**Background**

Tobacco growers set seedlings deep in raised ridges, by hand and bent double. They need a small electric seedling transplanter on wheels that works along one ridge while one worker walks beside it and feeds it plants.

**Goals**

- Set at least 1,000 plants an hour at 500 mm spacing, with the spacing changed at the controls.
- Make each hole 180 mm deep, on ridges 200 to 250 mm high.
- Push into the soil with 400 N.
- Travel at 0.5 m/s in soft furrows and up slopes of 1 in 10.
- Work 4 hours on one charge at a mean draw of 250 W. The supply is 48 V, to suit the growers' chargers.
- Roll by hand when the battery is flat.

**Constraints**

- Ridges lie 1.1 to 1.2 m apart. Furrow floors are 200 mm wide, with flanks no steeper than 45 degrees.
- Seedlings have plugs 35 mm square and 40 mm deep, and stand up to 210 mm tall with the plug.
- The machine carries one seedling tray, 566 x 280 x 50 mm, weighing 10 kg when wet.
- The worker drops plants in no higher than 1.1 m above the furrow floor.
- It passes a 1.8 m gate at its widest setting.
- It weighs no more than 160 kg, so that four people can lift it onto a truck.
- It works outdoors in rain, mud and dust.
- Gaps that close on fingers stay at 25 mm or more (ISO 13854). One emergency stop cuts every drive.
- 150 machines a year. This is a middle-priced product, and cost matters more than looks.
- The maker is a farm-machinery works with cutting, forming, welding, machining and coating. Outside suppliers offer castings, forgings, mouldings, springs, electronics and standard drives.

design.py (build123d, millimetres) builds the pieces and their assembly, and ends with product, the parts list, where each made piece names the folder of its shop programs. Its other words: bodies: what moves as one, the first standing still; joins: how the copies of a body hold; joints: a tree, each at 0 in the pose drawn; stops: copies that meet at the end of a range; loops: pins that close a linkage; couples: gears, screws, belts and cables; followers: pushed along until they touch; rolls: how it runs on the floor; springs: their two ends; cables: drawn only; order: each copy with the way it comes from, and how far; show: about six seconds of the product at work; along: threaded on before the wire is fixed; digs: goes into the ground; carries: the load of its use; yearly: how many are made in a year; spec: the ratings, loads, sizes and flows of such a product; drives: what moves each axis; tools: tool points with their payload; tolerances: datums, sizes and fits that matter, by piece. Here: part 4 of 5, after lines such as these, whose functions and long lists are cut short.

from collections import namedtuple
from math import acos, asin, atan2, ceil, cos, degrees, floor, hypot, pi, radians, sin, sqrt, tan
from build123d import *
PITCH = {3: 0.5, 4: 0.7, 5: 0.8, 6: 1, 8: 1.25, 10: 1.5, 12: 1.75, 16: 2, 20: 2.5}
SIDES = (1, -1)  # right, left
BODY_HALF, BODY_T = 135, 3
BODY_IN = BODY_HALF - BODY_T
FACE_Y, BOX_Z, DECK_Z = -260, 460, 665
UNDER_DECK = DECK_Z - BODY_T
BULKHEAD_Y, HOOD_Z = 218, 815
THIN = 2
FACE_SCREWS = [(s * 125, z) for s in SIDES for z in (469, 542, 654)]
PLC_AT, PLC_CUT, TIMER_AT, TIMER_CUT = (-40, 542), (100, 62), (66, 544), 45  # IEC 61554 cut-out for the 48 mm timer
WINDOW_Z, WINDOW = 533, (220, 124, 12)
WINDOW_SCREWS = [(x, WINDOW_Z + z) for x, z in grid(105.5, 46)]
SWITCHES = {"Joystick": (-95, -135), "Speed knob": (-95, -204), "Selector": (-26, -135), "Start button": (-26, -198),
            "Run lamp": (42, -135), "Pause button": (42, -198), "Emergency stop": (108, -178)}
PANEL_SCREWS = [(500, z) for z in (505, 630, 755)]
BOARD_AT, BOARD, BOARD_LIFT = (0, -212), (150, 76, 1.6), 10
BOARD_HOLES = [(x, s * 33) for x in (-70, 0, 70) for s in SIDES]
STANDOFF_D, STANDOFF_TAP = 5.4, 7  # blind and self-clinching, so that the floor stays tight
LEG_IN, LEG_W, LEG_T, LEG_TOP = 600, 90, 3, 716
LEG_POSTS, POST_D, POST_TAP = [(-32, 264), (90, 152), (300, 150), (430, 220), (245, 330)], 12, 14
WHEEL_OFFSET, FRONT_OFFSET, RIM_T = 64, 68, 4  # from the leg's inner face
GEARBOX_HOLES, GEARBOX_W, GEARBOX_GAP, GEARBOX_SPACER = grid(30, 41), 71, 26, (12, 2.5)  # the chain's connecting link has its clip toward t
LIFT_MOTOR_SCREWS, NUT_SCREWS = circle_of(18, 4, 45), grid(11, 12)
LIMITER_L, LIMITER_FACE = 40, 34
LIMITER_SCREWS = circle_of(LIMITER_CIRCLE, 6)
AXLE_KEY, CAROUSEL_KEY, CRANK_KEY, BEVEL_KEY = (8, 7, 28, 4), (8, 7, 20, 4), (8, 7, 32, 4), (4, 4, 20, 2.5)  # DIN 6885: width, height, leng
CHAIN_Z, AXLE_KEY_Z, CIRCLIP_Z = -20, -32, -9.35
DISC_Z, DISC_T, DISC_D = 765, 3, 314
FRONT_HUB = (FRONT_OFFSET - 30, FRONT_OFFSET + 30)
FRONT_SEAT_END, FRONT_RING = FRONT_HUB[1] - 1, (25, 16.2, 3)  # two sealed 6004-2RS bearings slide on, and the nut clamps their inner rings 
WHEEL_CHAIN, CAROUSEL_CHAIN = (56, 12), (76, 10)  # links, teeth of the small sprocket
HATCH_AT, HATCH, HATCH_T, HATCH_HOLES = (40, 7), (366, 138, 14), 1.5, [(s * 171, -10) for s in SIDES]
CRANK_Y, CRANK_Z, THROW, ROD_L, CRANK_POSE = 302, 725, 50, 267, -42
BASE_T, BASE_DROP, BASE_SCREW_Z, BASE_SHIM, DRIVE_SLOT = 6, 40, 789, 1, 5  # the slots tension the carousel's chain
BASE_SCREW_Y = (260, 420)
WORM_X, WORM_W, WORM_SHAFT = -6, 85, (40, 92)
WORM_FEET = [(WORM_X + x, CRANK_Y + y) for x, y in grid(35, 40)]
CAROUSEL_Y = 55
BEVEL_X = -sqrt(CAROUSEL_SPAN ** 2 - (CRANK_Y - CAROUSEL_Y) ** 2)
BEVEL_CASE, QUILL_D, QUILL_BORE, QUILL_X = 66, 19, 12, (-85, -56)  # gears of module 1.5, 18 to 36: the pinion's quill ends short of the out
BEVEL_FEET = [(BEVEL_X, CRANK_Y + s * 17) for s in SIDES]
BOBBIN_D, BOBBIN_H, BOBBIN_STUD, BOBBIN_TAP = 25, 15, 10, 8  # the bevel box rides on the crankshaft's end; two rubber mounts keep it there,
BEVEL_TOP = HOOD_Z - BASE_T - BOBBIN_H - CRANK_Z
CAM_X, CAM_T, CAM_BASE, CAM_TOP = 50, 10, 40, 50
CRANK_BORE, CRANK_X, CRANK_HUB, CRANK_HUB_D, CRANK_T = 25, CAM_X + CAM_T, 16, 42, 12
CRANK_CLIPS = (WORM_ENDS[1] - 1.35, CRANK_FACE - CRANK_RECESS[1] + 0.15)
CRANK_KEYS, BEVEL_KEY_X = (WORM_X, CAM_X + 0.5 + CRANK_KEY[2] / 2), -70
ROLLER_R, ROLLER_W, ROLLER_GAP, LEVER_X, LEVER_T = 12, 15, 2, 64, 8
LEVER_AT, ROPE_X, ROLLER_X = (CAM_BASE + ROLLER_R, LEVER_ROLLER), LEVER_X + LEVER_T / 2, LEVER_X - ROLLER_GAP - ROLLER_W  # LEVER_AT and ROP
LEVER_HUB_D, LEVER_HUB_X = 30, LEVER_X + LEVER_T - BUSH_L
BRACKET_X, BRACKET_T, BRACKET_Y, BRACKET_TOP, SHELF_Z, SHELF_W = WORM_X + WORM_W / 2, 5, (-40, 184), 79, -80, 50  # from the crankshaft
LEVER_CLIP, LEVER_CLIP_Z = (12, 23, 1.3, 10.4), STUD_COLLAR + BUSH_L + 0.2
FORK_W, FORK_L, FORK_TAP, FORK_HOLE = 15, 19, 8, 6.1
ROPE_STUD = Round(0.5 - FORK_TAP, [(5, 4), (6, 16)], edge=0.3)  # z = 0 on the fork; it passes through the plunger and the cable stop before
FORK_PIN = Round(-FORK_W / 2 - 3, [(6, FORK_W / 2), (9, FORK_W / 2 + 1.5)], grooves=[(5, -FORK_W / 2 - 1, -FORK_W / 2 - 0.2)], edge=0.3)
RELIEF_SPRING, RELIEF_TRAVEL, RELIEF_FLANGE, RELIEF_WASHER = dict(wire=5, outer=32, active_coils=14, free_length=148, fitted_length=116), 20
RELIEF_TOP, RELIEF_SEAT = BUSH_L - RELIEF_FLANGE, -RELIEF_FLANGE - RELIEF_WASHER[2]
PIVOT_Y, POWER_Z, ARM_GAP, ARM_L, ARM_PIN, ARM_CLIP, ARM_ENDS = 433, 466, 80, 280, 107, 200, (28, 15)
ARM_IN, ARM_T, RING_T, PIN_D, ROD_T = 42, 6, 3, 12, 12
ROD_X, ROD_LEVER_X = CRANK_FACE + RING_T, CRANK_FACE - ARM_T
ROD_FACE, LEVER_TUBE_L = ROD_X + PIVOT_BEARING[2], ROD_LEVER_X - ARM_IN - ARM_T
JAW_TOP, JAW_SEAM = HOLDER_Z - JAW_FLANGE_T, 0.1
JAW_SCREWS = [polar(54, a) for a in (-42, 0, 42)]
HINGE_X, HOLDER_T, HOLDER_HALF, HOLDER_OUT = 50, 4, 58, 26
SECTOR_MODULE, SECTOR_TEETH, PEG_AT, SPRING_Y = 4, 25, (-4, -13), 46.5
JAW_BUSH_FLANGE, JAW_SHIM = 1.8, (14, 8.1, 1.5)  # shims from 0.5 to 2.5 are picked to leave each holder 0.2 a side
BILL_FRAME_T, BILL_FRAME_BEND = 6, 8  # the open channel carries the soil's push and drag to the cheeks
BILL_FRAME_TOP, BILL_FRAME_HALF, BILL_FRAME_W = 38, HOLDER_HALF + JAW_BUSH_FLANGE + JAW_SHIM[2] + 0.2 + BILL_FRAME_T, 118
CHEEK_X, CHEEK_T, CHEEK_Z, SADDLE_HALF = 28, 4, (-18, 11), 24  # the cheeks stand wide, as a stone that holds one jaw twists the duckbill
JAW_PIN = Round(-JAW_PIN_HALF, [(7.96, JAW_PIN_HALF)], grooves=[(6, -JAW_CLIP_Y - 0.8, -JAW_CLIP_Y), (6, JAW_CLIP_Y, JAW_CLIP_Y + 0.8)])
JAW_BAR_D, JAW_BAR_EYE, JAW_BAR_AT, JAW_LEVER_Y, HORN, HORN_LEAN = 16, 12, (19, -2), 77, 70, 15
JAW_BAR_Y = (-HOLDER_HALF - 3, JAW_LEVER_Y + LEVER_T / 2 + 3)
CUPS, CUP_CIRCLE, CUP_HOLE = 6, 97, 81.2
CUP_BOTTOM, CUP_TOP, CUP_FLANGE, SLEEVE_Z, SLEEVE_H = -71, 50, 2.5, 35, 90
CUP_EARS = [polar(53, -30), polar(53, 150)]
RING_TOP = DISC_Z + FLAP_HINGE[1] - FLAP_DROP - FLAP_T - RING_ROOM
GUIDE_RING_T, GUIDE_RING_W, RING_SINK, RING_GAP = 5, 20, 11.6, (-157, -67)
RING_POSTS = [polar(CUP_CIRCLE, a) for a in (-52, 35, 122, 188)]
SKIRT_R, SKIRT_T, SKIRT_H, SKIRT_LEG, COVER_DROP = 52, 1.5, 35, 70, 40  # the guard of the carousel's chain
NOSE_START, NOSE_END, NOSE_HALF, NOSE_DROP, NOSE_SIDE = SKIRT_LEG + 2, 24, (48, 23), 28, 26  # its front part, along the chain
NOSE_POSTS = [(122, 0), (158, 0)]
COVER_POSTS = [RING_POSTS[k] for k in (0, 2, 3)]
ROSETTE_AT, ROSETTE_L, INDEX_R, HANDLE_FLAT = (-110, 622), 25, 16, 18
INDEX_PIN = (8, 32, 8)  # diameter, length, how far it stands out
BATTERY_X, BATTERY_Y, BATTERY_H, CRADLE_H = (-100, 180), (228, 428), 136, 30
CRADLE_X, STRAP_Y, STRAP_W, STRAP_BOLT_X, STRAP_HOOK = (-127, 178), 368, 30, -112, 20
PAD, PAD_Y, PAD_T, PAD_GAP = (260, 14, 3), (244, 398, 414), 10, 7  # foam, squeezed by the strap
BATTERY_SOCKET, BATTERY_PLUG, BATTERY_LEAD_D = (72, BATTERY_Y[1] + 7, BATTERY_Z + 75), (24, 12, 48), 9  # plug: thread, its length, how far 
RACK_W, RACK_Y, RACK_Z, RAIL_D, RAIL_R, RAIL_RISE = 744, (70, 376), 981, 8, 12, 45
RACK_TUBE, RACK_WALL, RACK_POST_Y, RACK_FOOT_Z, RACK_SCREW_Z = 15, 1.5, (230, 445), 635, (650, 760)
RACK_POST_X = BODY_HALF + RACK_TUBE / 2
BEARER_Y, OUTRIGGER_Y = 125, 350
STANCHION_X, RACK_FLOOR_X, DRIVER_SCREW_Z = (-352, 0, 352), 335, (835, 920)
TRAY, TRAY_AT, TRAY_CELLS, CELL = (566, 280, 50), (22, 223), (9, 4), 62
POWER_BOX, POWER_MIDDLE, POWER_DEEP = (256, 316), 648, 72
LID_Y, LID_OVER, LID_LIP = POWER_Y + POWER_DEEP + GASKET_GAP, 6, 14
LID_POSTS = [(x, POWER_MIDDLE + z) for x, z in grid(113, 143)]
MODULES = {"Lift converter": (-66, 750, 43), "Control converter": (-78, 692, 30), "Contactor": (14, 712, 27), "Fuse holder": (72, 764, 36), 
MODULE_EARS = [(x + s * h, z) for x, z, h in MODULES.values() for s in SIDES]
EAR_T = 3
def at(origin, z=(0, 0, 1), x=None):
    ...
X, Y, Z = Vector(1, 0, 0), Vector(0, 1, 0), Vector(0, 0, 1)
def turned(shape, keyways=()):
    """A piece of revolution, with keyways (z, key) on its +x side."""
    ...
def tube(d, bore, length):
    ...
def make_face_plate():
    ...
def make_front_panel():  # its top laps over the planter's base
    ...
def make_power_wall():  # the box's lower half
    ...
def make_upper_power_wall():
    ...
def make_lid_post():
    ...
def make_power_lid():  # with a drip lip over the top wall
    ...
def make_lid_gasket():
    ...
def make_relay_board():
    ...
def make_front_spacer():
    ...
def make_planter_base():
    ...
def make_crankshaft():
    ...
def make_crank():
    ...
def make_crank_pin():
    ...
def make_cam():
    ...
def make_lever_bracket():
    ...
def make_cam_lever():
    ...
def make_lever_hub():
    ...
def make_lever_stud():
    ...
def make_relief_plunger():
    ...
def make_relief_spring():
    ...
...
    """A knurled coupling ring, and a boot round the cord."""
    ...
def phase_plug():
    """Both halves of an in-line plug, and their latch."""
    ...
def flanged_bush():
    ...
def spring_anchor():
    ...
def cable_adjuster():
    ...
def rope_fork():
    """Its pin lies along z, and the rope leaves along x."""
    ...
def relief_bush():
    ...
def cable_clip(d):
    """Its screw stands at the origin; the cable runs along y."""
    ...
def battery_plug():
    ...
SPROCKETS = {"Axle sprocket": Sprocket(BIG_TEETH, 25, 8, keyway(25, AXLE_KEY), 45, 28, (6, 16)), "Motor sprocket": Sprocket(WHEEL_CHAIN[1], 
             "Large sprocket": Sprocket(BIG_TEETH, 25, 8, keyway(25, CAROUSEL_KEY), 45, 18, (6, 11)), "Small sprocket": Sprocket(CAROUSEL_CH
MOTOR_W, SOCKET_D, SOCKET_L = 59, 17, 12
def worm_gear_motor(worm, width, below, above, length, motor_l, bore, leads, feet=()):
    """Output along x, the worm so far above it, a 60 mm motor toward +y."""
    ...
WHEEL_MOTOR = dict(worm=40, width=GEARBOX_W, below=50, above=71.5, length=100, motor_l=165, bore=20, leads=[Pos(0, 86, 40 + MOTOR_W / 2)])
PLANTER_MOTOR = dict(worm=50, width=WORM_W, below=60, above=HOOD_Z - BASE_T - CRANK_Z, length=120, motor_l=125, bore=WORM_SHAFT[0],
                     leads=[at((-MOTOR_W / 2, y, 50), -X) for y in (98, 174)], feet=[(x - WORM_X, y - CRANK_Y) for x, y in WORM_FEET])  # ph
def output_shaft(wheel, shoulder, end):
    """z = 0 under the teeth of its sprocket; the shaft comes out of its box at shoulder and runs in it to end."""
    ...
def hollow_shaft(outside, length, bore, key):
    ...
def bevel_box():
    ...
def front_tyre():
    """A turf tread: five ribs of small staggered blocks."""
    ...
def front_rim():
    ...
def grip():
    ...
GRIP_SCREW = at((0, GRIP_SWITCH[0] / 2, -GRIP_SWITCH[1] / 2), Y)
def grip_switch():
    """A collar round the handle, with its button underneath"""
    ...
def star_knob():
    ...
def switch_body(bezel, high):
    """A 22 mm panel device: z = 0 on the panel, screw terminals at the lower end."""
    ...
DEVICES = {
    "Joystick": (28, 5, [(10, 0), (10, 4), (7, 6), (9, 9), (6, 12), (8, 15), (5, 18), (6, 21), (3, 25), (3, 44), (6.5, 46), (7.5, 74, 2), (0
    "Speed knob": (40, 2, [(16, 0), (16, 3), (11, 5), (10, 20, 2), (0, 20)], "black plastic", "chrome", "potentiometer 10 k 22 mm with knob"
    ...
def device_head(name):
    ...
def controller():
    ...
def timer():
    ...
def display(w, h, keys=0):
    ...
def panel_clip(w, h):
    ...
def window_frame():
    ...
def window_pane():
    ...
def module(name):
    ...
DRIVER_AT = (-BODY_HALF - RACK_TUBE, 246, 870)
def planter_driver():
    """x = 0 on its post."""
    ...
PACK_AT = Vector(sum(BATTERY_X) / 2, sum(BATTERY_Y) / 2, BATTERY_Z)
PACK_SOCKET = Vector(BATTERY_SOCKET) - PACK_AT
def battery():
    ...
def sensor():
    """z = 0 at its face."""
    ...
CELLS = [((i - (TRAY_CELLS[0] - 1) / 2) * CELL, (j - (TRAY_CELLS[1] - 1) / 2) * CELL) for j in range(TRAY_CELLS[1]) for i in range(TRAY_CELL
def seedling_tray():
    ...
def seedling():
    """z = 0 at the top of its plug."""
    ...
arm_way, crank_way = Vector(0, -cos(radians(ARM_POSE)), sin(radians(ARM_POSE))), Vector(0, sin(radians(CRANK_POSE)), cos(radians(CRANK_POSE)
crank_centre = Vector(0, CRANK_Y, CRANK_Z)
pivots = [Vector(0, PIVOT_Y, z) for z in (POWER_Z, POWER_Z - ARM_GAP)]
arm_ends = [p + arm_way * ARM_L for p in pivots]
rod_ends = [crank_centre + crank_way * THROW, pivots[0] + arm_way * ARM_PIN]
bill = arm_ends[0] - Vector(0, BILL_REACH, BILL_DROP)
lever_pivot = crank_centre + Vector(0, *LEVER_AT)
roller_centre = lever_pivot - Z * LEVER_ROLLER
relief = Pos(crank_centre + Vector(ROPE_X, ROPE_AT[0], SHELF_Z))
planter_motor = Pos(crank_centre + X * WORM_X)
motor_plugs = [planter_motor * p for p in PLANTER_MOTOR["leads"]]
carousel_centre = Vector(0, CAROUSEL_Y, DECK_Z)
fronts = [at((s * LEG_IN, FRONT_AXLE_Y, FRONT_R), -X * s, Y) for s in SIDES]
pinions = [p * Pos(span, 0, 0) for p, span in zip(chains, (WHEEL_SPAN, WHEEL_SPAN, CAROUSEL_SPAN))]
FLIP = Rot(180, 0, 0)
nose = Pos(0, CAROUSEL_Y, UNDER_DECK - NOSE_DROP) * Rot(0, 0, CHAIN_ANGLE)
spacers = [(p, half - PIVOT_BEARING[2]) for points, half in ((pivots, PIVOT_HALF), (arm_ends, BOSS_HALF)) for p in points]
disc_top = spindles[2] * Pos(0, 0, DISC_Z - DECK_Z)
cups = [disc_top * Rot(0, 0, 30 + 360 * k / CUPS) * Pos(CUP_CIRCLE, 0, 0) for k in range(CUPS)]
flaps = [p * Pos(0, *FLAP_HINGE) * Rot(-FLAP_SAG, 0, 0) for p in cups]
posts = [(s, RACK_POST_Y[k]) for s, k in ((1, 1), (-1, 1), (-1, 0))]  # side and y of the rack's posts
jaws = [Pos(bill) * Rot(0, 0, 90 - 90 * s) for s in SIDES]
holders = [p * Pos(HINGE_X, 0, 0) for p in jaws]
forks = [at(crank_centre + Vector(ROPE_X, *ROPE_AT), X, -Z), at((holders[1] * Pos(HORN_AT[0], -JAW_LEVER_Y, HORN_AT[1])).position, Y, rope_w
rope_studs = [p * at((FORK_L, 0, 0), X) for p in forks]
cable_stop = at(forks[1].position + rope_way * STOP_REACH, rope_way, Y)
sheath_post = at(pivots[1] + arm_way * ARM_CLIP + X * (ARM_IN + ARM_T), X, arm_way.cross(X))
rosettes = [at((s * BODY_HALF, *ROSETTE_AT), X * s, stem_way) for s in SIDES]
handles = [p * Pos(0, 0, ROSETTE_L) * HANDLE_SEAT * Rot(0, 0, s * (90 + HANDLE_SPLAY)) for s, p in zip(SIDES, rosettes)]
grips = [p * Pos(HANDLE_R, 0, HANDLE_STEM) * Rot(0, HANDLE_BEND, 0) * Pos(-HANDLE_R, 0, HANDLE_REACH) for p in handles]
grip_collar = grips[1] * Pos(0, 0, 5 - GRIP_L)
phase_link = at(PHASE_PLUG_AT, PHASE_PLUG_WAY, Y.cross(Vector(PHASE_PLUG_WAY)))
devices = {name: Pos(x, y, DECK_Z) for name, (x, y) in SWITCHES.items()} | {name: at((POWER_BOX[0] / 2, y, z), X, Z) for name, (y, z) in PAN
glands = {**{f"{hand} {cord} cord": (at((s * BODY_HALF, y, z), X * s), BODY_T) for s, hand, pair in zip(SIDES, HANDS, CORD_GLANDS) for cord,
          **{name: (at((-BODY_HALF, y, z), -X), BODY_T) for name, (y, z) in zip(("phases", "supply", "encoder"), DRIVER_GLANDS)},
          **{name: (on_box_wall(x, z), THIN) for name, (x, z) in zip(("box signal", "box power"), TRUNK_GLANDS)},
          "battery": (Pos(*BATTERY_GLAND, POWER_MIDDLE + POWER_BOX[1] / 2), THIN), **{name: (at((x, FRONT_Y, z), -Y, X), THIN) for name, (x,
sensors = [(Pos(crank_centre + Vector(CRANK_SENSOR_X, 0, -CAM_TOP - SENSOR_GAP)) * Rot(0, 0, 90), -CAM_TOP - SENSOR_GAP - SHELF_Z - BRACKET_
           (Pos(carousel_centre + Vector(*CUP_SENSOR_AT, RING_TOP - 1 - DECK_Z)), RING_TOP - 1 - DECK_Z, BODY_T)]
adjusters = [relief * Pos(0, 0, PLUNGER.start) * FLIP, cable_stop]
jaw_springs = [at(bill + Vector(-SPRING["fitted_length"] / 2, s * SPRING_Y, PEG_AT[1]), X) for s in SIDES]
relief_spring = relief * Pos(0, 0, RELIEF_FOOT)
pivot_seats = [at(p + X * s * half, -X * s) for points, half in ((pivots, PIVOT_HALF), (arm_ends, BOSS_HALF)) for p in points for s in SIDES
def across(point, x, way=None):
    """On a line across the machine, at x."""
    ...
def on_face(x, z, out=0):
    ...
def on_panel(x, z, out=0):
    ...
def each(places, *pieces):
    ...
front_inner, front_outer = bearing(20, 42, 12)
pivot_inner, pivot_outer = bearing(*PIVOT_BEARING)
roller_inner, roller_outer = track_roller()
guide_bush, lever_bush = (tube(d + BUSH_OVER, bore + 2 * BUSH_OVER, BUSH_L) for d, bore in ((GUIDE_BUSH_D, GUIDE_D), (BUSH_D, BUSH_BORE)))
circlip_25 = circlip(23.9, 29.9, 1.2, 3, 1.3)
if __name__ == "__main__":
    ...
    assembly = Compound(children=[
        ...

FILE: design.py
        *each([p * Pos(0, 0, -LEG_W) * FLIP for p in fronts], tube(*WASHER[16])),  # Front washer
        *each([p * q for p in fronts for q in (Pos(0, 0, -LEG_W - 3) * FLIP, Pos(0, 0, FRONT_HUB[1] + FRONT_RING[2]))], lock_nut(16)),  # Front nut
        *each([p * Pos(0, 0, z) for p in fronts for z in (FRONT_HUB[0], FRONT_HUB[1] - 12)], front_inner),  # Front bearing inner
        *each([p * Pos(0, 0, z) for p in fronts for z in (FRONT_HUB[0], FRONT_HUB[1] - 12)], front_outer),  # Front bearing outer
        *each(fronts, make_front_spacer()),  # Front spacer
        *each([p * Pos(0, 0, FRONT_HUB[1]) for p in fronts], tube(*FRONT_RING)),  # Front ring
        *each([p * Pos(0, 0, FRONT_OFFSET) for p in fronts], front_rim()),  # Front rim
        *each([p * Pos(0, 0, FRONT_OFFSET) for p in fronts], front_tyre()),  # Front tyre

        make_planter_base(),  # Planter base-1
        *each([at((s * BODY_HALF, y, BASE_SCREW_Z), X * s) for s in SIDES for y in BASE_SCREW_Y], hex_bolt(6, 10)),  # Base bolt
        *each([at((BODY_IN, y, BASE_SCREW_Z), -X) for y in BASE_SCREW_Y], tube(12, 6.2, BASE_SHIM)),  # Base shim
        planter_motor * worm_gear_motor(**PLANTER_MOTOR),  # Planter gear motor-1
        across(crank_centre, WORM_X, crank_way) * hollow_shaft(*WORM_SHAFT, CRANK_BORE, CRANK_KEY),  # Planter output-1
        *each(motor_plugs, cord_plug()),  # Motor plug
        Pos(crank_centre + X * BEVEL_X) * bevel_box(),  # Bevel gearbox-1
        across(crank_centre, sum(QUILL_X) / 2, crank_way) * hollow_shaft(QUILL_D, QUILL_X[1] - QUILL_X[0], QUILL_BORE, BEVEL_KEY),  # Bevel input-1
        pinions[2] * output_shaft(SPROCKETS["Small sprocket"], 15, CRANK_Z + BEVEL_CASE / 2 - 7 - DECK_Z - CHAIN_Z),  # Bevel output-1
        *each([Pos(x, y, HOOD_Z + THIN) for x, y in WORM_FEET + BEVEL_FEET], tube(*WASHER[6])),  # Drive washer
        *each([Pos(x, y, HOOD_Z + THIN + WASHER[6][2]) for x, y in WORM_FEET], button_screw(6, 20)),  # Drive screw
        *each([Pos(x, y, CRANK_Z + BEVEL_TOP) for x, y in BEVEL_FEET], bobbin()),  # Bevel mount
        *each([Pos(x, y, HOOD_Z + THIN + WASHER[6][2]) for x, y in BEVEL_FEET], button_screw(6, 16)),  # Mount screw
        across(crank_centre, 0, crank_way) * make_crankshaft(),  # Crankshaft-1
        *each([across(crank_centre, x, crank_way) for x in CRANK_KEYS], parallel_key(CRANK_KEY, CRANK_BORE)),  # Crank key
        across(crank_centre, BEVEL_KEY_X, crank_way) * parallel_key(BEVEL_KEY, QUILL_BORE),  # Bevel key-1
        *each([across(crank_centre, x, crank_way) for x in CRANK_CLIPS], circlip_25),  # Crank circlip
        across(crank_centre, CAM_X, crank_way) * make_cam(),  # Cam-1
        across(crank_centre, CRANK_X, crank_way) * make_crank(),  # Crank-1
        across(rod_ends[0], CRANK_X + CRANK_HUB) * make_crank_pin(),  # Crank pin-1
        across(rod_ends[0], ROD_X, rod_ends[1] - rod_ends[0]) * make_rod(),  # Connecting rod-1
        Pos(crank_centre + X * BRACKET_X) * make_lever_bracket(),  # Lever bracket-1
        *each([across(crank_centre + Vector(0, y, z), BRACKET_X + BRACKET_T) for y, z in GEARBOX_HOLES], button_screw(6, 16)),  # Bracket screw
        across(lever_pivot, BRACKET_X + BRACKET_T) * make_lever_stud(),  # Lever stud-1
        across(lever_pivot, LEVER_HUB_X) * lever_bush,  # Lever bush-1
        across(lever_pivot, LEVER_HUB_X) * make_lever_hub(),  # Lever hub-1
        across(lever_pivot, LEVER_X, Y) * make_cam_lever(),  # Cam lever-1
        across(lever_pivot, BRACKET_X + BRACKET_T + LEVER_CLIP_Z, -Y) * circlip(*LEVER_CLIP),  # Lever clip-1
        across(roller_centre, LEVER_X - ROLLER_GAP) * tube(14, 8.1, ROLLER_GAP),  # Roller spacer-1
        across(roller_centre, ROLLER_X) * roller_inner,  # Roller inner-1
        across(roller_centre, ROLLER_X) * roller_outer,  # Roller outer-1
        across(roller_centre, ROLLER_X) * FLIP * button_screw(8, 25),  # Roller screw, thread lock-1
        *each(forks, rope_fork()),  # Rope fork
        *each(rope_studs, turned(ROPE_STUD)),  # Rope stud
        *each(rope_studs, thin_nut(5, 8, 2.5)),  # Fork nut
        *each(forks, turned(FORK_PIN)),  # Fork pin
        *each([p * Pos(0, 0, FORK_PIN.grooves[0][1] + 0.05) for p in forks], circlip(5, 11, 0.7, 4.1)),  # Fork clip
        relief * relief_bush(),  # Relief bush-1
        relief * Pos(0, 0, RELIEF_SEAT) * tube(*RELIEF_WASHER),  # Relief washer-1
        relief_spring * make_relief_spring(),  # Relief spring-1
        relief * make_relief_plunger(),  # Relief plunger-1
        relief * at((0, 0, RELIEF_TOP), Z, -X) * circlip(*LEVER_CLIP),  # Relief clip-1
        sheath_post * thin_nut(5, 8, NOSE_DROP),  # Sheath standoff-1
        sheath_post * Pos(0, 0, NOSE_DROP) * cable_clip(6),  # Sheath clip-1
        *each(adjusters, cable_adjuster()),  # Cable adjuster

        *each([across(p, 0) for p in pivots], make_pivot_tube()),  # Pivot tube
        *each([across(p, x, arm_way) for p in pivots for x in (ARM_IN, -ARM_IN - ARM_T)], make_arm_bar()),  # Arm bar
        *each([across(p + arm_way * ARM_PIN, -ARM_IN) for p in pivots], make_cross_tube()),  # Cross tube
        across(pivots[0], ROD_LEVER_X, arm_way) * make_rod_lever(),  # Rod lever-1
        across(rod_ends[1], ARM_IN + ARM_T) * make_lever_tube(),  # Lever tube-1
        *each(pivot_seats, pivot_inner),  # Pivot bearing inner
        *each(pivot_seats, pivot_outer),  # Pivot bearing outer
        *each([p * Pos(0, 0, -RING_T) for p in pivot_seats] + [across(p, ROD_FACE) for p in rod_ends], make_pivot_ring()),  # Pivot ring
        *each([across(p, -half) for p, half in spacers[:2]], make_long_spacer()),  # Long spacer
        *each([across(p, -half) for p, half in spacers[2:]], make_short_spacer()),  # Short spacer
        *each([across(p, 0) for p in pivots], make_pivot_pin()),  # Pivot pin
        *each([across(p, 0) for p in arm_ends], make_carrier_pin()),  # Carrier pin
        across(rod_ends[1], 0) * make_rod_pin(),  # Rod pin-1
        *each([at(p + X * s * x, X * s) for points, x in ((pivots, BODY_HALF), (arm_ends, ARM_IN + ARM_T)) for p in points for s in SIDES]
              + [across(p, ROD_FACE + RING_T) for p in rod_ends] + [at(rod_ends[1] - X * (ARM_IN + ARM_T), -X)], lock_nut(12)),  # Pin nut
        Pos(bill) * make_bill_frame(),  # Duckbill frame-1
        *each([Pos(bill + X * s * (CHEEK_X + CHEEK_T / 2)) for s in SIDES], make_cheek()),  # Cheek
        *each([across(p, 0) for p in arm_ends], make_carrier_boss()),  # Carrier boss
        Pos(bill) * make_funnel(),  # Funnel-1
        cable_stop * make_cable_stop(),  # Cable stop-1
        holders[0] * make_jaw_holder(),  # Jaw holder-1
        holders[1] * make_left_jaw_holder(),  # Left jaw holder-1
        holders[1] * at((JAW_BAR_AT[0], -JAW_BAR_Y[0], JAW_BAR_AT[1]), -Y) * make_jaw_bar(),  # Jaw bar-1
        holders[1] * Pos(0, -JAW_LEVER_Y, 0) * make_jaw_lever(),  # Jaw lever-1
        *each(jaws, make_jaw()),  # Duckbill jaw
        *each([p * Pos(0, 0, JAW_TOP) for p in jaws], make_jaw_flange()),  # Jaw flange
        *each([p * Pos(x, y, JAW_TOP) * FLIP for p in jaws for x, y in JAW_SCREWS], button_screw(5, 8)),  # Jaw screw
        *each([p * at((0, s * (BILL_FRAME_HALF - BILL_FRAME_T), 0), -Y * s) for p in holders for s in SIDES], tube(*JAW_SHIM)),  # Jaw shim
        *each([p * at((0, s * HOLDER_HALF, 0), Y * s) for p in holders for s in SIDES], flanged_bush()),  # Jaw bush
        *each([at(bill + X * s * HINGE_X, Y) for s in SIDES], make_jaw_pin()),  # Jaw pin
        *each([at(bill + X * s * HINGE_X + Y * (z0 + 0.05), Y, -Z) for s in SIDES for _, z0, _ in JAW_PIN.grooves], circlip(6, 12, 0.7, 5.2)),  # Jaw clip
        *each([p * at((PEG_AT[0], s * (HOLDER_HALF - HOLDER_T), PEG_AT[1]), -Y * s) for p in holders for s in SIDES], spring_anchor()),  # Spring anchor
        *each(jaw_springs, make_jaw_spring()),  # Return spring

        disc_top * make_disc(),  # Carousel disc-1
        *each(cups, make_cup()),  # Cup
        *each([p * Pos(0, 0, SLEEVE_Z) for p in cups], make_cup_sleeve()),  # Cup sleeve
        *each([p * Pos(x, y, CUP_FLANGE) for p in cups for x, y in CUP_EARS], tube(*WASHER[4])),  # Cup washer
        *each([p * Pos(x, y, CUP_FLANGE + WASHER[4][2]) for p in cups for x, y in CUP_EARS], button_screw(4, 12)),  # Cup screw
        *each([p * Pos(x, y, -DISC_T) * FLIP for p in cups for x, y in CUP_EARS], lock_nut(4)),  # Cup nut
        *each(flaps, make_flap()),  # Flap
        *each([p * at((0, 0, 0), X) for p in flaps], turned(HINGE_PIN)),  # Flap pin
        *each([p * at((HINGE_PIN.grooves[0][1] + 0.05, 0, 0), X, Y) for p in flaps], circlip(2.3, 6, 0.6, 1.9)),  # Flap clip
        Pos(0, CAROUSEL_Y, RING_TOP) * make_guide_ring(),  # Guide ring-1
        *each([Pos(carousel_centre + Vector(*p)) for p in RING_POSTS], tube(10, 5.3, RING_TOP - GUIDE_RING_T - DECK_Z)),  # Ring spacer
        *each([Pos(x, CAROUSEL_Y + y, RING_TOP - 0.2) for x, y in RING_POSTS], sunk_screw(5, 35)),  # Ring screw
        Pos(0, CAROUSEL_Y, UNDER_DECK) * Pos(*RING_POSTS[1]) * FLIP * lock_nut(5),  # Ring nut-1
        *each([Pos(x, CAROUSEL_Y + y, UNDER_DECK - COVER_DROP) for x, y in COVER_POSTS], thin_nut(5, 8, COVER_DROP)),  # Cover standoff
        Pos(0, CAROUSEL_Y, UNDER_DECK - COVER_DROP) * make_chain_cover(),  # Chain cover-1
        *each([Pos(x, CAROUSEL_Y + y, UNDER_DECK - COVER_DROP - THIN) * FLIP for x, y in COVER_POSTS], button_screw(5, 8)),  # Chain cover screw
        *each([nose * Pos(*p) for p in NOSE_POSTS], thin_nut(5, 8, NOSE_DROP)),  # Nose standoff
        nose * make_chain_nose(),  # Chain nose-1
        *each([nose * Pos(*p) * q for q in (Pos(0, 0, NOSE_DROP + BODY_T), Pos(0, 0, -THIN) * FLIP) for p in NOSE_POSTS], button_screw(5, 8)),  # Nose screw
        *each([p for p, _, _ in sensors], sensor()),  # Proximity sensor
        *each([p * Pos(0, 0, z) for p, wall, t in sensors for z in (-wall, -wall - t - 4)], thin_nut(12, 17, 4)),  # Sensor nut

        *each([p * Pos(0, 0, ROSETTE_L) for p in rosettes], make_handle_hub()),  # Handle hub
        *each([p * Pos(-INDEX_R, 0, ROSETTE_L - INDEX_PIN[2]) for p in rosettes], dowel(*INDEX_PIN[:2])),  # Index pin
        *each(handles, make_handle()),  # Handle
        *each(grips, grip()),  # Grip
        grip_collar * grip_switch(),  # Grip switch-1
        phase_link * phase_plug(),  # Phase plug-1
        grip_collar * GRIP_SCREW * set_screw(4, 8),  # Collar screw-1
        *each([p * Pos(0, 0, 2 * ROSETTE_L) for p in rosettes], tube(*WASHER[10])),  # Knob washer
        *each([p * Pos(0, 0, 2 * ROSETTE_L + 2) for p in rosettes], star_knob()),  # Star knob

        Pos(0, FACE_Y, 0) * make_face_plate(),  # Face plate-1
        *each([on_face(x, z) for x, z in FACE_SCREWS], button_screw(4, 8)),  # Face screw
        on_face(*PLC_AT) * controller(),  # Controller-1
        on_face(PLC_AT[0] - 25, PLC_AT[1], 4) * display(42, 34),  # Controller display-1
        on_face(*PLC_AT, -THIN) * panel_clip(*PLC_CUT),  # Controller clip-1
        on_face(*TIMER_AT) * timer(),  # Timer-1
        on_face(*TIMER_AT, 4) * display(48, 52, 4),  # Timer display-1
        on_face(*TIMER_AT, -THIN) * panel_clip(TIMER_CUT, TIMER_CUT),  # Timer clip-1
        on_face(0, WINDOW_Z) * window_frame(),  # Window frame-1
        on_face(0, WINDOW_Z, WINDOW[2]) * window_pane(),  # Window pane-1
        *each([on_face(x, z, -THIN) * FLIP for x, z in WINDOW_SCREWS], cap_screw(3, 8)),  # Window screw
        Pos(*BOARD_AT, BOX_Z + THIN + BOARD_LIFT) * make_relay_board(),  # Relay board-1
        *each([Pos(BOARD_AT[0] + x, BOARD_AT[1] + y, BOX_Z + THIN) for x, y in BOARD_HOLES], clinch_standoff(STANDOFF_D, 3, BOARD_LIFT, STANDOFF_TAP)),  # Board standoff
        *each([Pos(BOARD_AT[0] + x, BOARD_AT[1] + y, BOX_Z + THIN + BOARD_LIFT + BOARD[2]) for x, y in BOARD_HOLES], cap_screw(3, 6)),  # Board screw
        devices["Joystick"] * switch_body(*DEVICES["Joystick"][:2]),  # Joystick-1
        devices["Joystick"] * Pos(0, 0, DEVICES["Joystick"][1]) * device_head("Joystick"),  # Joystick head-1
        devices["Speed knob"] * switch_body(*DEVICES["Speed knob"][:2]),  # Speed knob-1
        devices["Speed knob"] * Pos(0, 0, DEVICES["Speed knob"][1]) * device_head("Speed knob"),  # Speed knob head-1
        devices["Selector"] * switch_body(*DEVICES["Selector"][:2]),  # Selector-1
        devices["Selector"] * Pos(0, 0, DEVICES["Selector"][1]) * device_head("Selector"),  # Selector head-1
        devices["Start button"] * switch_body(*DEVICES["Start button"][:2]),  # Start button-1
        devices["Start button"] * Pos(0, 0, DEVICES["Start button"][1]) * device_head("Start button"),  # Start button head-1
        devices["Run lamp"] * switch_body(*DEVICES["Run lamp"][:2]),  # Run lamp-1
        devices["Run lamp"] * Pos(0, 0, DEVICES["Run lamp"][1]) * device_head("Run lamp"),  # Run lamp head-1
        devices["Pause button"] * switch_body(*DEVICES["Pause button"][:2]),  # Pause button-1
        devices["Pause button"] * Pos(0, 0, DEVICES["Pause button"][1]) * device_head("Pause button"),  # Pause button head-1
        devices["Emergency stop"] * switch_body(*DEVICES["Emergency stop"][:2]),  # Emergency stop-1
        devices["Emergency stop"] * Pos(0, 0, DEVICES["Emergency stop"][1]) * device_head("Emergency stop"),  # Emergency stop head-1
        devices["Isolator"] * switch_body(*DEVICES["Isolator"][:2]),  # Isolator-1
        devices["Isolator"] * Pos(0, 0, DEVICES["Isolator"][1]) * device_head("Isolator"),  # Isolator head-1
        devices["Charging socket"] * switch_body(*DEVICES["Charging socket"][:2]),  # Charging socket-1
        devices["Charging socket"] * Pos(0, 0, DEVICES["Charging socket"][1]) * device_head("Charging socket"),  # Charging socket head-1
        *each([p * Pos(0, 0, -BODY_T if name in SWITCHES else -THIN) * FLIP for name, p in devices.items()], tube(28, 22, 6)),  # Switch nut
        *each([p for p, _ in glands.values()], gland()),  # Gland
        *each([p * Pos(0, 0, -t) * FLIP for p, t in glands.values()], thin_nut(16, 20, 4)),  # Gland nut
        make_front_panel(),  # Front panel-1
        *each([at((s * (BODY_HALF + 0.2 + THIN), y, z), X * s) for s in SIDES for y, z in PANEL_SCREWS], button_screw(5, 8)),  # Panel screw
        on_panel(0, POWER_MIDDLE) * make_power_wall(),  # Power wall-1
        on_panel(0, POWER_MIDDLE) * Rot(0, 0, 180) * make_upper_power_wall(),  # Upper power wall-1
        *each([on_panel(x, z) for x, z in LID_POSTS], make_lid_post()),  # Lid post
        at((0, LID_Y, POWER_MIDDLE), -Y, X) * make_lid_gasket(),  # Lid gasket-1
        make_power_lid(),  # Power lid-1
        *each([at((x, LID_Y + THIN, z), Y) for x, z in LID_POSTS], tube(*WASHER[6])),  # Lid seal
        *each([at((x, LID_Y + THIN + WASHER[6][2], z), Y) for x, z in LID_POSTS], button_screw(6, 12)),  # Lid screw
        on_panel(*MODULES["Lift converter"][:2]) * module("Lift converter"),  # Lift converter-1
        on_panel(*MODULES["Control converter"][:2]) * module("Control converter"),  # Control converter-1
        on_panel(*MODULES["Contactor"][:2]) * module("Contactor"),  # Contactor-1
        on_panel(*MODULES["Fuse holder"][:2]) * module("Fuse holder"),  # Fuse holder-1
        on_panel(*MODULES["Terminal strip"][:2]) * module("Terminal strip"),  # Terminal strip-1
        *each([on_panel(x, z, -THIN) for x, z in MODULE_EARS], turned(CLINCH_STUD)),  # Module stud
        *each([on_panel(x, z, EAR_T) for x, z in MODULE_EARS], lock_nut(4)),  # Module nut

        Pos(0, 0, HOOD_Z) * make_cradle(),  # Battery cradle-1
        *each([Pos(sum(BATTERY_X) / 2, y, HOOD_Z + THIN) for y in PAD_Y], make_battery_pad()),  # Battery pad
        Pos(PACK_AT) * battery(),  # Battery-1
        at(BATTERY_SOCKET, Y) * battery_plug(),  # Battery plug-1
        Pos(0, STRAP_Y, HOOD_Z + THIN) * make_strap(),  # Battery strap-1
        Pos(STRAP_BOLT_X, STRAP_Y, HOOD_Z + 2 * THIN) * hex_bolt(6, 10),  # Strap bolt-1

        Pos(-RACK_POST_X, RACK_POST_Y[0], RACK_FOOT_Z) * make_driver_post(),  # Driver post-1
        *each([Pos(s * RACK_POST_X, RACK_POST_Y[1], RACK_FOOT_Z) for s in SIDES], make_rack_post()),  # Rack post
        *each([at((s * (BODY_HALF + RACK_TUBE), y, z), X * s) for s, y in posts for z in RACK_SCREW_Z], hex_bolt(6, 25)),  # Rack bolt
        at((-RACK_W / 2, BEARER_Y, RACK_Z - RACK_TUBE / 2), X, Z) * make_bearer(),  # Rack bearer-1
        *each([at((s * (BODY_HALF + RACK_TUBE), OUTRIGGER_Y, RACK_Z - RACK_TUBE / 2), X * s, Z) for s in SIDES], make_outrigger()),  # Rack outrigger
        *each([at((s * RACK_POST_X, BEARER_Y + RACK_TUBE / 2, RACK_Z - RACK_TUBE / 2), Y, Z) for s in SIDES], make_rack_tie()),  # Rack tie
        *each([Pos(0, sum(RACK_Y) / 2, RACK_Z + RAIL_D / 2 + z) for z in (0, RAIL_RISE)], make_rail()),  # Rack rail
        *each([Pos(x, sum(RACK_Y) / 2 + s * RAIL_HALF[1], RACK_Z + RAIL_D) for s in SIDES for x in STANCHION_X], make_stanchion()),  # Stanchion
        Pos(0, 0, RACK_Z) * make_rack_floor(),  # Rack floor-1
        *each([Pos(x, y, RACK_Z + THIN) for x, y in RACK_FLOOR_SCREWS], tapping_screw()),  # Floor screw
        Pos(*DRIVER_AT) * planter_driver(),  # Planter driver-1
        *each([at((-BODY_HALF, RACK_POST_Y[0], z), X) for z in DRIVER_SCREW_Z], button_screw(5, 25)),  # Driver screw
        Pos(*TRAY_AT, RACK_Z + THIN) * seedling_tray(),  # Seedling tray-1
        *each([Pos(TRAY_AT[0] + x, TRAY_AT[1] + y, RACK_Z + THIN + TRAY[2]) * Rot(0, 0, 90 * (k * k // 3 % 4)) for k, (x, y) in enumerate(CELLS)], seedling()),  # Seedling
    ])


# ---- The product
def some(name, *numbers):
    return [f"{name}-{k}" for k in numbers]


def share(name, k, count=1):
    """The k-th set of so many copies, counted from 0."""
    return some(name, *range(k * count + 1, (k + 1) * count + 1))


def one(name, k=0):
    return f"{name}-{k + 1}"


def of(k, **counts):
    return [copy for name, count in counts.items() for copy in share(name.replace("_", " "), k, count)]


def put(copies, way=None, travel=60, **more):
    return {"put": [copies] if isinstance(copies, str) else copies, **({"from": Vector(way), "travel": travel} if way else {}), **more}


def group(name, *steps):
    return {"group": name, "steps": list(steps)}


def rings(name, k):
    return [one(f"{name} inner", k), one(f"{name} outer", k)]


def way_of(place, local=Z):
    return (place * Pos(local)).position - place.position


def made(material, finish, *names):
    return {name: {"folder": name.lower().replace(" ", "_"), "material": material, "finish": finish} for name in names}


def bought(what, finish=None, grams=None, material=None, **more):
    return {"bought": what, **{key: value for key, value in dict(finish=finish, grams=grams, material=material).items() if value}, **more}


def thread(d, start, end, male=False, pitch=None):
    return {"male": male, "d": d, "pitch": pitch or PITCH[d], "from": list(start), "to": list(end)}


def along(d, z0, z1, male=True, pitch=None):
    return [thread(d, (0, 0, z0), (0, 0, z1), male, pitch)]


def worm_threads(width, above, feet=(), **_):
    return ([thread(6, (s * width / 2, y, z), (s * (width / 2 - 14), y, z)) for s in SIDES for y, z in GEARBOX_HOLES] + [thread(6, (x, y, above), (x, y, above - 12)) for x, y in feet])


def hinge(name, on, moves, point, axis, **more):
    return {"name": name, "type": "hinge", "on": on, "moves": moves, "at": point, "axis": axis, **more}


STEEL, SHAFT, ALLOY = "mild steel S235", "steel C45", "aluminium 6061-T6"
RED, PALE, GREY, WHITE, ZINC = "#9c1f35 paint", "#d0d2cf paint", "#a4a7a0 paint", "#efece2 paint", "zinc steel"
WHEEL_UNIT = "worm gearbox size 040, 50:1, rated 35 N m, with 48 V 400 W brushless motor, Hall encoder and 48 V 1.3 N m brake, IP65"
PLANTER_UNIT = "hollow-shaft worm gearbox size 050, 80:1, rated 55 N m, with 48 V 400 W brushless motor and encoder, IP65"
BEVEL_UNIT = "bevel gearbox 2:1, rated 8 N m, with quill input 12"
LIFT_UNIT = "planetary gear motor 24 V 3 A, 2.5 N m at 168 rpm, with Hall encoder and thermal switch"
SCREW_UNIT = "lead screw Tr16x2 with machined ends and bronze nut"
LIMIT_UNIT = "sealed roller-plunger limit switch 24 V 10 A, IP67, with bypass diode"
LIFT_PLUG, WHEEL_PLUG = "keyed panel socket M16 and cord plug, 6 poles, 10 A, IP67", "keyed panel socket M16 and cord plug, 4 poles, 16 A, IP67"
PLC_UNIT, TIMER_UNIT, WINDOW_UNIT = "programmable controller 24 V 5 W with display", "timer-counter 48 x 48, 24 V 2 W", "instrument window 220 x 124 with clear lid"
DRIVE_WHEEL, FRONT_WHEEL = "pneumatic wheel 4.00-8, block tread", "pneumatic wheel 11x4.00-5, turf tread"

pieces = {
    **made(STEEL, RED, "Deck", "Right side plate", "Left side plate", "Box wall", "Face frame", "Face boss", "Chain skirt", "Side rib", "Front panel", "Power wall", "Upper power wall", "Lid post", "Power lid",
           "Planter base", "Drive hatch", "Side cover"),
    **made(STEEL, "#5e1824 paint", "Beam flange"),
    **made(STEEL, GREY, "Sleeve", "Beam", "Track bar", "Driver post", "Rack post", "Rack bearer", "Rack outrigger", "Rack tie"),
    **made(STEEL, PALE, "Rosette", "Leg plate", "Right leg back", "Left leg back", "Leg front", "Leg cap", "Leg post", "Axle boss", "Leg cover", "Chain hatch", "Face plate", "Handle hub", "Handle",
           "Rack rail", "Stanchion"),
    **made(STEEL, WHITE, "Carousel disc"),
    **made(STEEL, "black paint", "Battery cradle", "Battery strap", "Chain guard", "Chain cover", "Chain nose"),
    **made(STEEL, ZINC, "Gearbox spacer", "Connecting rod", "Lever bracket", "Cam lever", "Lever hub", "Pivot tube", "Arm bar", "Cross tube", "Rod lever", "Lever tube",
           "Duckbill frame", "Cheek", "Carrier boss", "Cable stop"),
    **made("structural steel S355", ZINC, "Long spacer", "Short spacer", "Spindle spacer", "Front spacer", "Lever stud", "Jaw holder", "Left jaw holder", "Jaw bar", "Jaw lever"),
    **made("steel DC01", ZINC, "Funnel"),
    **made(SHAFT, ZINC, "Stub axle", "Carousel shaft", "Front axle", "Crankshaft", "Crank", "Crank pin", "Pivot pin", "Carrier pin", "Rod pin", "Jaw pin", "Pivot ring", "Relief plunger"),
    **made(SHAFT, RED, "Hub"),
    **made(ALLOY, "aluminium", "Bearing housing", "Carriage", "Lift plate", "Thrust cap"),
    **made("aluminium 5052-H32", "#2563a8 paint", "Rack floor"),
    **made("hardened shaft steel", "chrome", "Guide rod"),
    **made("wear steel 450 HB", ZINC, "Cam"),
    **made("stainless steel 304", "stainless steel", "Duckbill jaw", "Jaw flange", "Flap", "Guide ring", "Return spring"),
    **made("spring steel", "black paint", "Relief spring"),
    **made("PP", "#ece8dc plastic", "Cup"),
    **made("PP", "white plastic", "Cup sleeve"),
    **made("foam", "black rubber", "Battery pad", "Face gasket", "Lid gasket"),  # closed-cell EPDM
    **made("FR4", "green", "Relay board"),
    **{name: bought(size) for size, names in {
        "ISO4017 M10x20": ["Track bolt"], "ISO4017 M8x12": ["Hub bolt"], "ISO4017 M6x10": ["Base bolt", "Strap bolt"], "ISO4017 M6x20": ["Housing bolt"],
        "ISO4017 M6x25": ["Rack bolt"], "ISO4017 M6x40": ["Gearbox bolt"], "ISO4762 M6x20": ["Neck screw"], "ISO4762 M4x12": ["Lead nut screw"], "ISO4762 M4x40": ["Upper limit screw"],
        "ISO4762 M4x35": ["Lift motor screw"], "ISO4762 M4x70": ["Lower limit screw"], "ISO4762 M3x6": ["Board screw"], "ISO4762 M3x8": ["Window screw"], "ISO7380 M8x25": ["Roller screw, thread lock"],
        "ISO7380 M6x12": ["Cover screw", "Lift plate screw", "Disc screw", "Lid screw"], "ISO7380 M6x16": ["Bracket screw", "Mount screw"], "ISO7380 M6x20": ["Drive screw"],
        "ISO7380 M5x8": ["Panel screw", "Guard screw", "Hatch screw", "Jaw screw", "Chain cover screw", "Nose screw", "Side cover screw"], "ISO7380 M5x25": ["Driver screw"], "TAPPING 4.2x9.5": ["Floor screw"],
        "ISO7380 M5x12": ["Clip screw"], "CLINCH M5": ["Panel nut", "Guard nut", "Hatch nut", "Side cover nut"], "CLINCH M6": ["Rack nut"], "STUD M4x12": ["Module stud", "Driver stud"],
        "ISO7380 M4x12": ["Cup screw"], "ISO7380 M4x8": ["Face screw"], "ISO10642 M5x35": ["Ring screw"], "ISO4026 M6x10": ["Large set screw"], "ISO4026 M4x5": ["Small set screw"], "ISO4026 M4x8": ["Collar screw"],
        "ISO4035 M5": ["Fork nut"], "ISO7040 M16": ["Front nut"], "ISO7040 M12": ["Pin nut"], "ISO7040 M6": ["Housing nut"], "ISO7040 M5": ["Ring nut", "Clip nut"], "ISO10511 M4": ["Cup nut", "Module nut", "Driver nut"],
        "ISO7089 M16": ["Front washer"], "ISO7089 M10": ["Knob washer", "Track washer"], "ISO7089 M6": ["Gearbox washer", "Drive washer", "Disc washer"], "ISO7089 M4": ["Cup washer"],
        "ISO2338 8x32": ["Index pin"], "ISO2338 8x20": ["Neck dowel"], "DIN6799 2.3": ["Flap clip"], "DIN6799 6": ["Jaw clip"], "DIN6799 5": ["Fork clip"], "DIN6799 12": ["Lever clip", "Relief clip"],
        "BEARING 6205": ["Spindle bearing inner", "Spindle bearing outer"], "BEARING 6004": ["Front bearing inner", "Front bearing outer"], "BEARING 6201": ["Pivot bearing inner", "Pivot bearing outer"],
        "BEARING 6001": ["Screw bearing inner", "Screw bearing outer"]}.items() for name in names},
    **{name: bought("sealed needle track roller NATR8-PP, 8x24x15, static rating 8 kN", "steel", grams, "steel") for name, grams in (("Roller inner", 22), ("Roller outer", 18))},
    **{name: bought("thrust ball bearing 51101, 12x26x9", "steel", grams, "steel") for name, grams in (("Thrust bearing lower", 14), ("Thrust bearing upper", 8))},
    "Guide bush": bought("sintered bronze bush 20x26x20", "bronze", 29, "bronze"),
    "Lever bush": bought("sintered bronze bush 16x22x20", "bronze", 24, "bronze"),
    "Relief bush": bought("flanged sintered bronze bush 16x22x20", "bronze", 29, "bronze"),
    "Relief washer": bought("washer 17x34x3", ZINC, 16, "steel"),
    "Rod wiper": bought("rod wiper 20x26x3", "black rubber", 2, "rubber NBR"),
    "Thread wiper": bought("thread wiper for Tr16x2, 22x4", "black rubber", 2, "rubber NBR"),
    "Thrust seal": bought("shaft seal DIN 3760 20x28x4", "black rubber", 3, "rubber NBR"),
    "Front ring": bought("spacer ring 16x25x3, hardened", ZINC, 7, "steel"),
    "Port plug": bought("blanking grommet for a 30 hole", "black rubber", 5, "rubber EPDM"),
    "Grommet": bought("sealing grommet with cord grip for a 3.5 lead", "black rubber", 1, "rubber EPDM"),
    "Breather": bought("breather and drain plug M16x1.5, IP66", "#5c5f5e plastic", 4, "PA6", threads=along(16, 0, -7, pitch=1.5)),
    "Trunk clip": bought("P-clip for a 10 cable", "black plastic", 2, "PA6"),
    "Sheath clip": bought("P-clip for a 6 cable", "stainless steel", 4, "stainless steel"),
    "Hatch standoff": bought("blind self-clinching standoff M5x16", ZINC, 4, "steel", threads=along(5, HATCH[2], HATCH[2] - 10, False)),
    "Motor plug": bought("keyed cord plug M17, 15 A, IP67", "black plastic", 18, "PA6", threads=along(SOCKET_D, 3, SOCKET_L, False, 1)),
    "Battery plug": bought("keyed cord plug M24, 2 poles, 50 A, IP67", "black plastic", 50, "PA6", threads=along(BATTERY_PLUG[0], 0, -BATTERY_PLUG[1], pitch=1.5)),
    "Grip switch": bought("handlebar push switch for 22 tube, 24 V 2 A, IP65", "#25292b plastic", 15, "PA6", threads=[thread(4, GRIP_SCREW.position, GRIP_SCREW.position - Y * 8)]),
    "Phase plug": bought("keyed in-line plug and socket, 3 poles, 25 A, IP67", "white plastic", 14, "PA6"),
    "Flap pin": bought("headed hinge pin 3x32 with groove for an E-clip", "stainless steel", 2, "stainless steel"),
    "Torque limiter": bought("ball-detent torque limiter 6 N m, engages at one position a turn, bore 25 with keyway", "blackened steel", 900, "steel",
                             threads=[thread(6, (x, y, LIMITER_FACE), (x, y, LIMITER_FACE - 10)) for x, y in LIMITER_SCREWS]),
    "Drive pin": bought("headed clevis pin 10x55, hardened", ZINC, 36, "steel"),
    "Drive pin clip": bought("R-clip DIN 11024, wire 2.5", ZINC, 4, "spring steel", flexible=True),
    "Hub shim": bought("shim washer DIN 988 25x35x1", "steel", 3.7, "steel"),
    "Jaw shim": bought("shim washer DIN 988 8x14x1.5", "steel", 1.2, "steel"),
    "Bevel mount": bought("rubber mount 25x15, M6 stud and M6 socket", "black rubber", 20, "steel", threads=along(6, 0, -BOBBIN_STUD) + along(6, BOBBIN_H, BOBBIN_H - BOBBIN_TAP, False)),
    "Lid seal": bought("sealing washer M6, stainless with bonded EPDM", "stainless steel", 1, "stainless steel"),
    "Limit spacer": bought("round spacer 8x4.3x50", ZINC, 14, "steel"),
    "Upper limit spacer": bought("round spacer 8x4.3x20", ZINC, 6, "steel"),
    **{name: bought("hexagon standoff M5x28", ZINC, 8, "steel", threads=along(5, 0, NOSE_DROP, False)) for name in ("Nose standoff", "Sheath standoff")},
    "Base shim": bought("shim washer DIN 988 6x12x1", "steel", 0.7, "steel"),
    "Cover standoff": bought("hexagon standoff M5x40", ZINC, 12, "steel", threads=along(5, 0, COVER_DROP, False)),
    "Rope fork": bought("fork end M5 for a 6 pin", "stainless steel", 16, "stainless steel", threads=[thread(5, (FORK_L, 0, 0), (FORK_L - FORK_TAP, 0, 0))]),
    "Rope stud": bought("threaded end M5, swaged on the Bowden cable's 2.5 wire rope, 7x19", "stainless steel", 4, "stainless steel", threads=along(5, ROPE_STUD.outside[0][1], ROPE_STUD.start)),
    "Fork pin": bought("headed clevis pin 6x18 with groove for an E-clip, hardened", ZINC, 5, "steel"),
    "Jaw bush": bought("flanged bronze bush 8x10x6", "bronze", 3, "bronze"),
    **{name: bought("circlip DIN 471 25x1.2", "blackened steel", 1.8, "spring steel", flexible=True) for name in ("Spindle circlip", "Crank circlip")},
    "Axle key": bought("parallel key DIN 6885 A 8x7x28", "steel", 11, "steel"),
    "Carousel key": bought("parallel key DIN 6885 A 8x7x20", "steel", 8, "steel"),
    "Crank key": bought("parallel key DIN 6885 A 8x7x32", "steel", 13, "steel"),
    "Bevel key": bought("parallel key DIN 6885 A 4x4x20", "steel", 2.4, "steel"),
    "Roller spacer": bought("spacer ring 8x14x2, hardened", ZINC, 1.6, "steel"),
    "Ring spacer": bought("round spacer 10x5.3x20", "blackened steel", 9, "steel"),
    "Board standoff": bought("blind self-clinching standoff M3x12", ZINC, 2, "steel", threads=along(3, BOARD_LIFT, BOARD_LIFT - STANDOFF_TAP, False)),
    "Spring anchor": bought("spring anchor M5", ZINC, 4, "steel", threads=along(5, 0, -HOLDER_T)),
    "Cable adjuster": bought("Bowden cable adjuster M8 with lock nut", ZINC, 14, "steel", threads=along(8, 0, -14)),
    **{name: bought(f"sprocket 06B {wheel.teeth} teeth, bore {wheel.bore} with keyway, hub {wheel.hub_l} long", "blackened steel", grams, "steel",
                    threads=[thread(wheel.screw[0], (-wheel.hub_d / 2, 0, wheel.screw[1]), (-wheel.bore / 2, 0, wheel.screw[1]))]) for (name, wheel), grams in zip(SPROCKETS.items(), (465, 75, 380, 45))},
    "Wheel chain": bought(f"roller chain 06B, {WHEEL_CHAIN[0]} links", "dark grey steel", 218, "steel"),
    "Carousel chain": bought(f"roller chain 06B, {CAROUSEL_CHAIN[0]} links", "dark grey steel", 300, "steel"),
    "Wheel gear motor": bought(WHEEL_UNIT, "#3c4148 paint", 3950, "aluminium", threads=worm_threads(**WHEEL_MOTOR)),
    "Wheel motor shaft": bought(WHEEL_UNIT, "steel", 210, "steel"),
    "Planter gear motor": bought(PLANTER_UNIT, "#3c4148 paint", 4500, "aluminium",
                                 threads=worm_threads(**PLANTER_MOTOR) + [thread(SOCKET_D, p.position, (p * Pos(0, 0, SOCKET_L)).position, True, 1) for p in PLANTER_MOTOR["leads"]]),
    "Planter output": bought(PLANTER_UNIT, "steel", 530, "steel"),
    "Bevel gearbox": bought(BEVEL_UNIT, "aluminium", 750, "aluminium", threads=[thread(6, (x - BEVEL_X, y - CRANK_Y, BEVEL_TOP), (x - BEVEL_X, y - CRANK_Y, BEVEL_TOP - 12)) for x, y in BEVEL_FEET]),
    "Bevel input": bought(BEVEL_UNIT, "steel", 37, "steel"),
    "Bevel output": bought(BEVEL_UNIT, "steel", 350, "steel"),
    "Lift motor": bought(LIFT_UNIT, "#2b2d30 paint", 650, "steel", threads=[thread(4, (x, y, 0), (x, y, -10)) for x, y in LIFT_MOTOR_SCREWS]),
    "Lift motor shaft": bought(LIFT_UNIT, "steel", 15, "steel"),
    "Lead screw": bought(SCREW_UNIT, "steel", 420, "steel"),
    "Lead nut": bought(SCREW_UNIT, "bronze", 90, "bronze"),
    "Limit switch": bought(LIMIT_UNIT, "black plastic", 25, "PA6"),
    "Limit plunger": bought(LIMIT_UNIT, "steel", 6, "steel"),
    **{f"{name} socket": bought(what, "black plastic", 14, "PA6", threads=along(16, 0, -GLAND_L, pitch=1.5)) for name, what in (("Lift", LIFT_PLUG), ("Wheel", WHEEL_PLUG))},
    **{f"{name} plug": bought(what, "black plastic", 18, "PA6") for name, what in (("Lift", LIFT_PLUG), ("Wheel", WHEEL_PLUG))},
    "Socket washer": bought("large washer 17x44x2", "#5c5f5e plastic", 3, "PA6"),
    "Drive rim": bought(DRIVE_WHEEL, "#d6d8dc paint", 1400, "steel"),
    "Drive tyre": bought(DRIVE_WHEEL, "#26241f rubber", 2500, "rubber"),
    "Front rim": bought(FRONT_WHEEL, "#4a463c paint", 800, "steel"),
    "Front tyre": bought(FRONT_WHEEL, "#4d473a rubber", 1300, "rubber"),
    "Grip": bought("rubber grip for 22 tube", "#25292b rubber", 70, "rubber"),
    "Star knob": bought("star knob 70 with M10x45 stud", "#a51c28 plastic", 80, "steel", threads=along(10, 0, -45)),
    "Controller": bought(PLC_UNIT, "#cfc8ac plastic", 220, "ABS"),
    "Controller display": bought(PLC_UNIT, "#3d4a4c plastic", 5, "PC"),
    "Controller clip": bought("panel mounting clip 100 x 62", "black plastic", 15, "ABS"),
    "Timer": bought(TIMER_UNIT, "#c9ccc4 plastic", 130, "ABS"),
    "Timer display": bought(TIMER_UNIT, "#1f1d24 plastic", 5, "PC"),
    "Timer clip": bought("panel mounting clip 45 x 45", "black plastic", 8, "ABS"),
    "Window frame": bought(WINDOW_UNIT, "#dedbd0 plastic", 70, "ASA", threads=[thread(3, (x, z - WINDOW_Z, 0), (x, z - WINDOW_Z, 8)) for x, z in WINDOW_SCREWS]),
    "Window pane": bought(WINDOW_UNIT, "clear", 55, "PC"),
    **{name: bought(what, bezel, 35, "PA6", threads=along(22, 0, -18, pitch=1)) for name, (*_, bezel, what) in DEVICES.items()},
    **{f"{name} head": bought(what, head, material="PA6") for name, (*_, head, _, what) in DEVICES.items()},
    "Switch nut": bought("panel ring nut M22x1", "black plastic", 3, "PA6", threads=along(22, 0, 6, False, 1)),
    "Gland": bought("cable gland M16x1.5, IP68", "#5c5f5e plastic", 8, "PA6", threads=along(16, 0, -GLAND_L, pitch=1.5)),
    **{name: bought("gland lock nut M16x1.5", "#5c5f5e plastic", 2, "PA6", threads=along(16, 0, 4, False, 1.5)) for name in ("Gland nut", "Socket nut", "Breather nut")},
    "Proximity sensor": bought("inductive sensor M12, 24 V, 4 mm range", "chrome", 25, "brass", threads=along(12, 0, -42, pitch=1)),
    "Sensor nut": bought("sensor lock nut M12x1", "chrome", 4, "brass", threads=along(12, 0, 4, False, 1)),
    "Wheel driver": bought("brushless motor driver 48 V 25 A with RS-485 and brake output, potted", "#26282b paint", 320, "aluminium"),
    "Planter driver": bought("brushless motor driver 48 V 25 A with RS-485 and braking resistor, IP65", "#33312e paint", 600, "aluminium",
                             threads=[thread(5, (0, RACK_POST_Y[0] - DRIVER_AT[1], z - DRIVER_AT[2]), (-12, RACK_POST_Y[0] - DRIVER_AT[1], z - DRIVER_AT[2])) for z in DRIVER_SCREW_Z]),
    "Lift converter": bought("DC converter 48 V to 24 V 15 A with current limit, potted", "aluminium", 300, "aluminium"),
    "Control converter": bought("DC converter 48 V to 24 V 3 A, potted", "aluminium", 60, "aluminium"),
    "Contactor": bought("main contactor 48 V 50 A, 24 V coil", "black plastic", 170, "PA6"),
    "Fuse holder": bought("covered fuse block, 58 V, 7 ways: 40 A, three of 15 A, two of 10 A, 3 A", "black plastic", 110, "PA6"),
    "Terminal strip": bought("covered terminal strip, 32 ways of 4 mm2, 48 V 32 A", "#2f3133 plastic", 260, "PA6"),
    "Battery": bought("lithium battery 48 V 25 Ah with protection board and thermistor", "#17181b plastic", 11500, "ABS",
                      threads=[thread(BATTERY_PLUG[0], PACK_SOCKET, PACK_SOCKET - Y * (BATTERY_PLUG[1] + 2), pitch=1.5)]),
    "Seedling tray": bought("foam seedling tray 566 x 280", "#dddbd2 plastic", 250, "PS", prop=True),
    "Seedling": bought("tobacco seedling with plug", "#6fae32 plastic", 40, prop=True),
}

PLATE_NUTS = {"Right side plate-1": share("Panel nut", 0, 3) + some("Rack nut", 1, 2) + share("Hatch nut", 0, 4) + share("Side cover nut", 0, 4),
              "Left side plate-1": share("Panel nut", 1, 3) + some("Rack nut", 3, 4, 5, 6) + share("Side cover nut", 1, 4)}
LEG_BACKS, SPACERS = ("Right leg back-1", "Left leg back-1"), some("Long spacer", 1, 2) + some("Short spacer", 1, 2)
HOLDERS = ("Jaw holder-1", "Left jaw holder-1")
bodies = {}
joins = [[a, b, "weld"] for a, b in [  # MAG fillet welds
    *[(plate, other) for plate in ("Right side plate-1", "Left side plate-1") for other in ("Deck-1", "Box wall-1", "Face frame-1", "Sleeve-1")],
    ("Face frame-1", "Deck-1"), ("Face frame-1", "Box wall-1"), ("Box wall-1", "Deck-1"),  # the control box's seams run all round, against rain
    *[(plate, one(name, k)) for k, plate in enumerate(("Right side plate-1", "Left side plate-1")) for name in ("Side rib", "Rosette")],
    *[(one("Leg plate", k), other) for k in (0, 1) for other in [LEG_BACKS[k], *of(k, Leg_front=1, Leg_cap=1, Leg_post=len(LEG_POSTS), Axle_boss=1)]],
    *[(one(a, k), one(b, k)) for k in (0, 1) for a, b in (("Beam", "Beam flange"), ("Beam", "Track bar"), ("Handle hub", "Handle"), ("Handle hub", "Index pin"), ("Jaw flange", "Duckbill jaw"))],
    ("Rod lever-1", "Pivot tube-1"), ("Rod lever-1", "Lever tube-1"), ("Lever tube-1", "Arm bar-1"), ("Lever hub-1", "Cam lever-1"),
    ("Jaw bar-1", "Left jaw holder-1"), ("Jaw bar-1", "Jaw lever-1"), ("Cable stop-1", "Duckbill frame-1"),
    *[("Front panel-1", other) for other in of(0, Power_wall=1, Upper_power_wall=1, Lid_post=4)], ("Power wall-1", "Upper power wall-1"),  # seams all round, against rain
    *[(boss, "Face frame-1") for boss in share("Face boss", 0, 6)], ("Chain skirt-1", "Deck-1"), ("Lever stud-1", "Lever bracket-1"),
    *[(one(name, k), bar) for k in (0, 1) for name in ("Pivot tube", "Cross tube") for bar in share("Arm bar", k, 2)],
    *[(cheek, other) for cheek in some("Cheek", 1, 2) for other in ("Duckbill frame-1", "Carrier boss-1", "Carrier boss-2")], ("Duckbill frame-1", "Funnel-1"),
    *[(one("Rack tie", k), other) for k in (0, 1) for other in ("Rack bearer-1", *of(k, Rack_outrigger=1, Rack_post=1))], ("Rack tie-2", "Driver post-1"),
    *[("Rack rail-1", other) for other in of(0, Rack_bearer=1, Rack_outrigger=2, Rack_tie=2)],
    *[(rail, post) for rail in some("Rack rail", 1, 2) for post in share("Stanchion", 0, 6)]]]
joins += [[one("Cup sleeve", k), one("Cup", k), "weld"] for k in range(CUPS)]  # spin welded on their taper
joins += [[a, b, "press"] for a, b in [
    *[(one("Spindle bearing inner", k), ("Stub axle-1", "Stub axle-2", "Carousel shaft-1")[k // 2]) for k in range(6)],
    *[(one("Front bearing outer", k), one("Front rim", k // 2)) for k in range(4)],
    *[(one("Pivot bearing outer", k), ("Pivot tube-1", "Pivot tube-2", "Carrier boss-1", "Carrier boss-2", "Connecting rod-1")[k // 2]) for k in range(10)],
    *[(one("Screw bearing outer", k), one("Lift plate", 2 * k + 1)) for k in (0, 1)], ("Lever bush-1", "Lever hub-1"), ("Relief bush-1", "Lever bracket-1"),
    *[(one("Rod wiper", k), one("Carriage", k // 4)) for k in range(8)], *[(one("Thread wiper", k), one(("Lead nut", "Carriage")[k % 2], k // 2)) for k in range(4)],
    *[(one("Thrust seal", k), one("Thrust cap", k)) for k in (0, 1)], ("Port plug-1", "Right side plate-1"), ("Grommet-1", "Left side plate-1"),
    *[(one("Guide bush", k), one("Carriage", k // 4)) for k in range(8)], *[(one("Jaw bush", k), HOLDERS[k // 2]) for k in range(4)],
    *[(nut, plate) for plate, nuts in PLATE_NUTS.items() for nut in nuts], *[(one("Guard nut", k), one("Chain guard", k // 2)) for k in range(4)],
    *[(standoff, "Box wall-1") for standoff in share("Board standoff", 0, 6)],
    *[(one(a, k), one(b, k // 2)) for k in range(4) for a, b in (("Hatch standoff", "Leg cover"), ("Driver stud", "Leg plate"), ("Neck dowel", "Carriage"))],
    *[(stud, "Front panel-1") for stud in share("Module stud", 0, len(MODULE_EARS))], *[(one("Grip", k), one("Handle", k)) for k in (0, 1)], ("Crank pin-1", "Crank-1")]]
joins += [[pad, "Battery cradle-1", "glue"] for pad in share("Battery pad", 0, 3)] + [["Face gasket-1", "Face frame-1", "glue"], ["Lid gasket-1", "Power lid-1", "glue"]]  # self-adhesive foam
joins += [[one("Screw bearing inner", k), one("Lead screw", k), "glue"] for k in (0, 1)]  # retaining compound
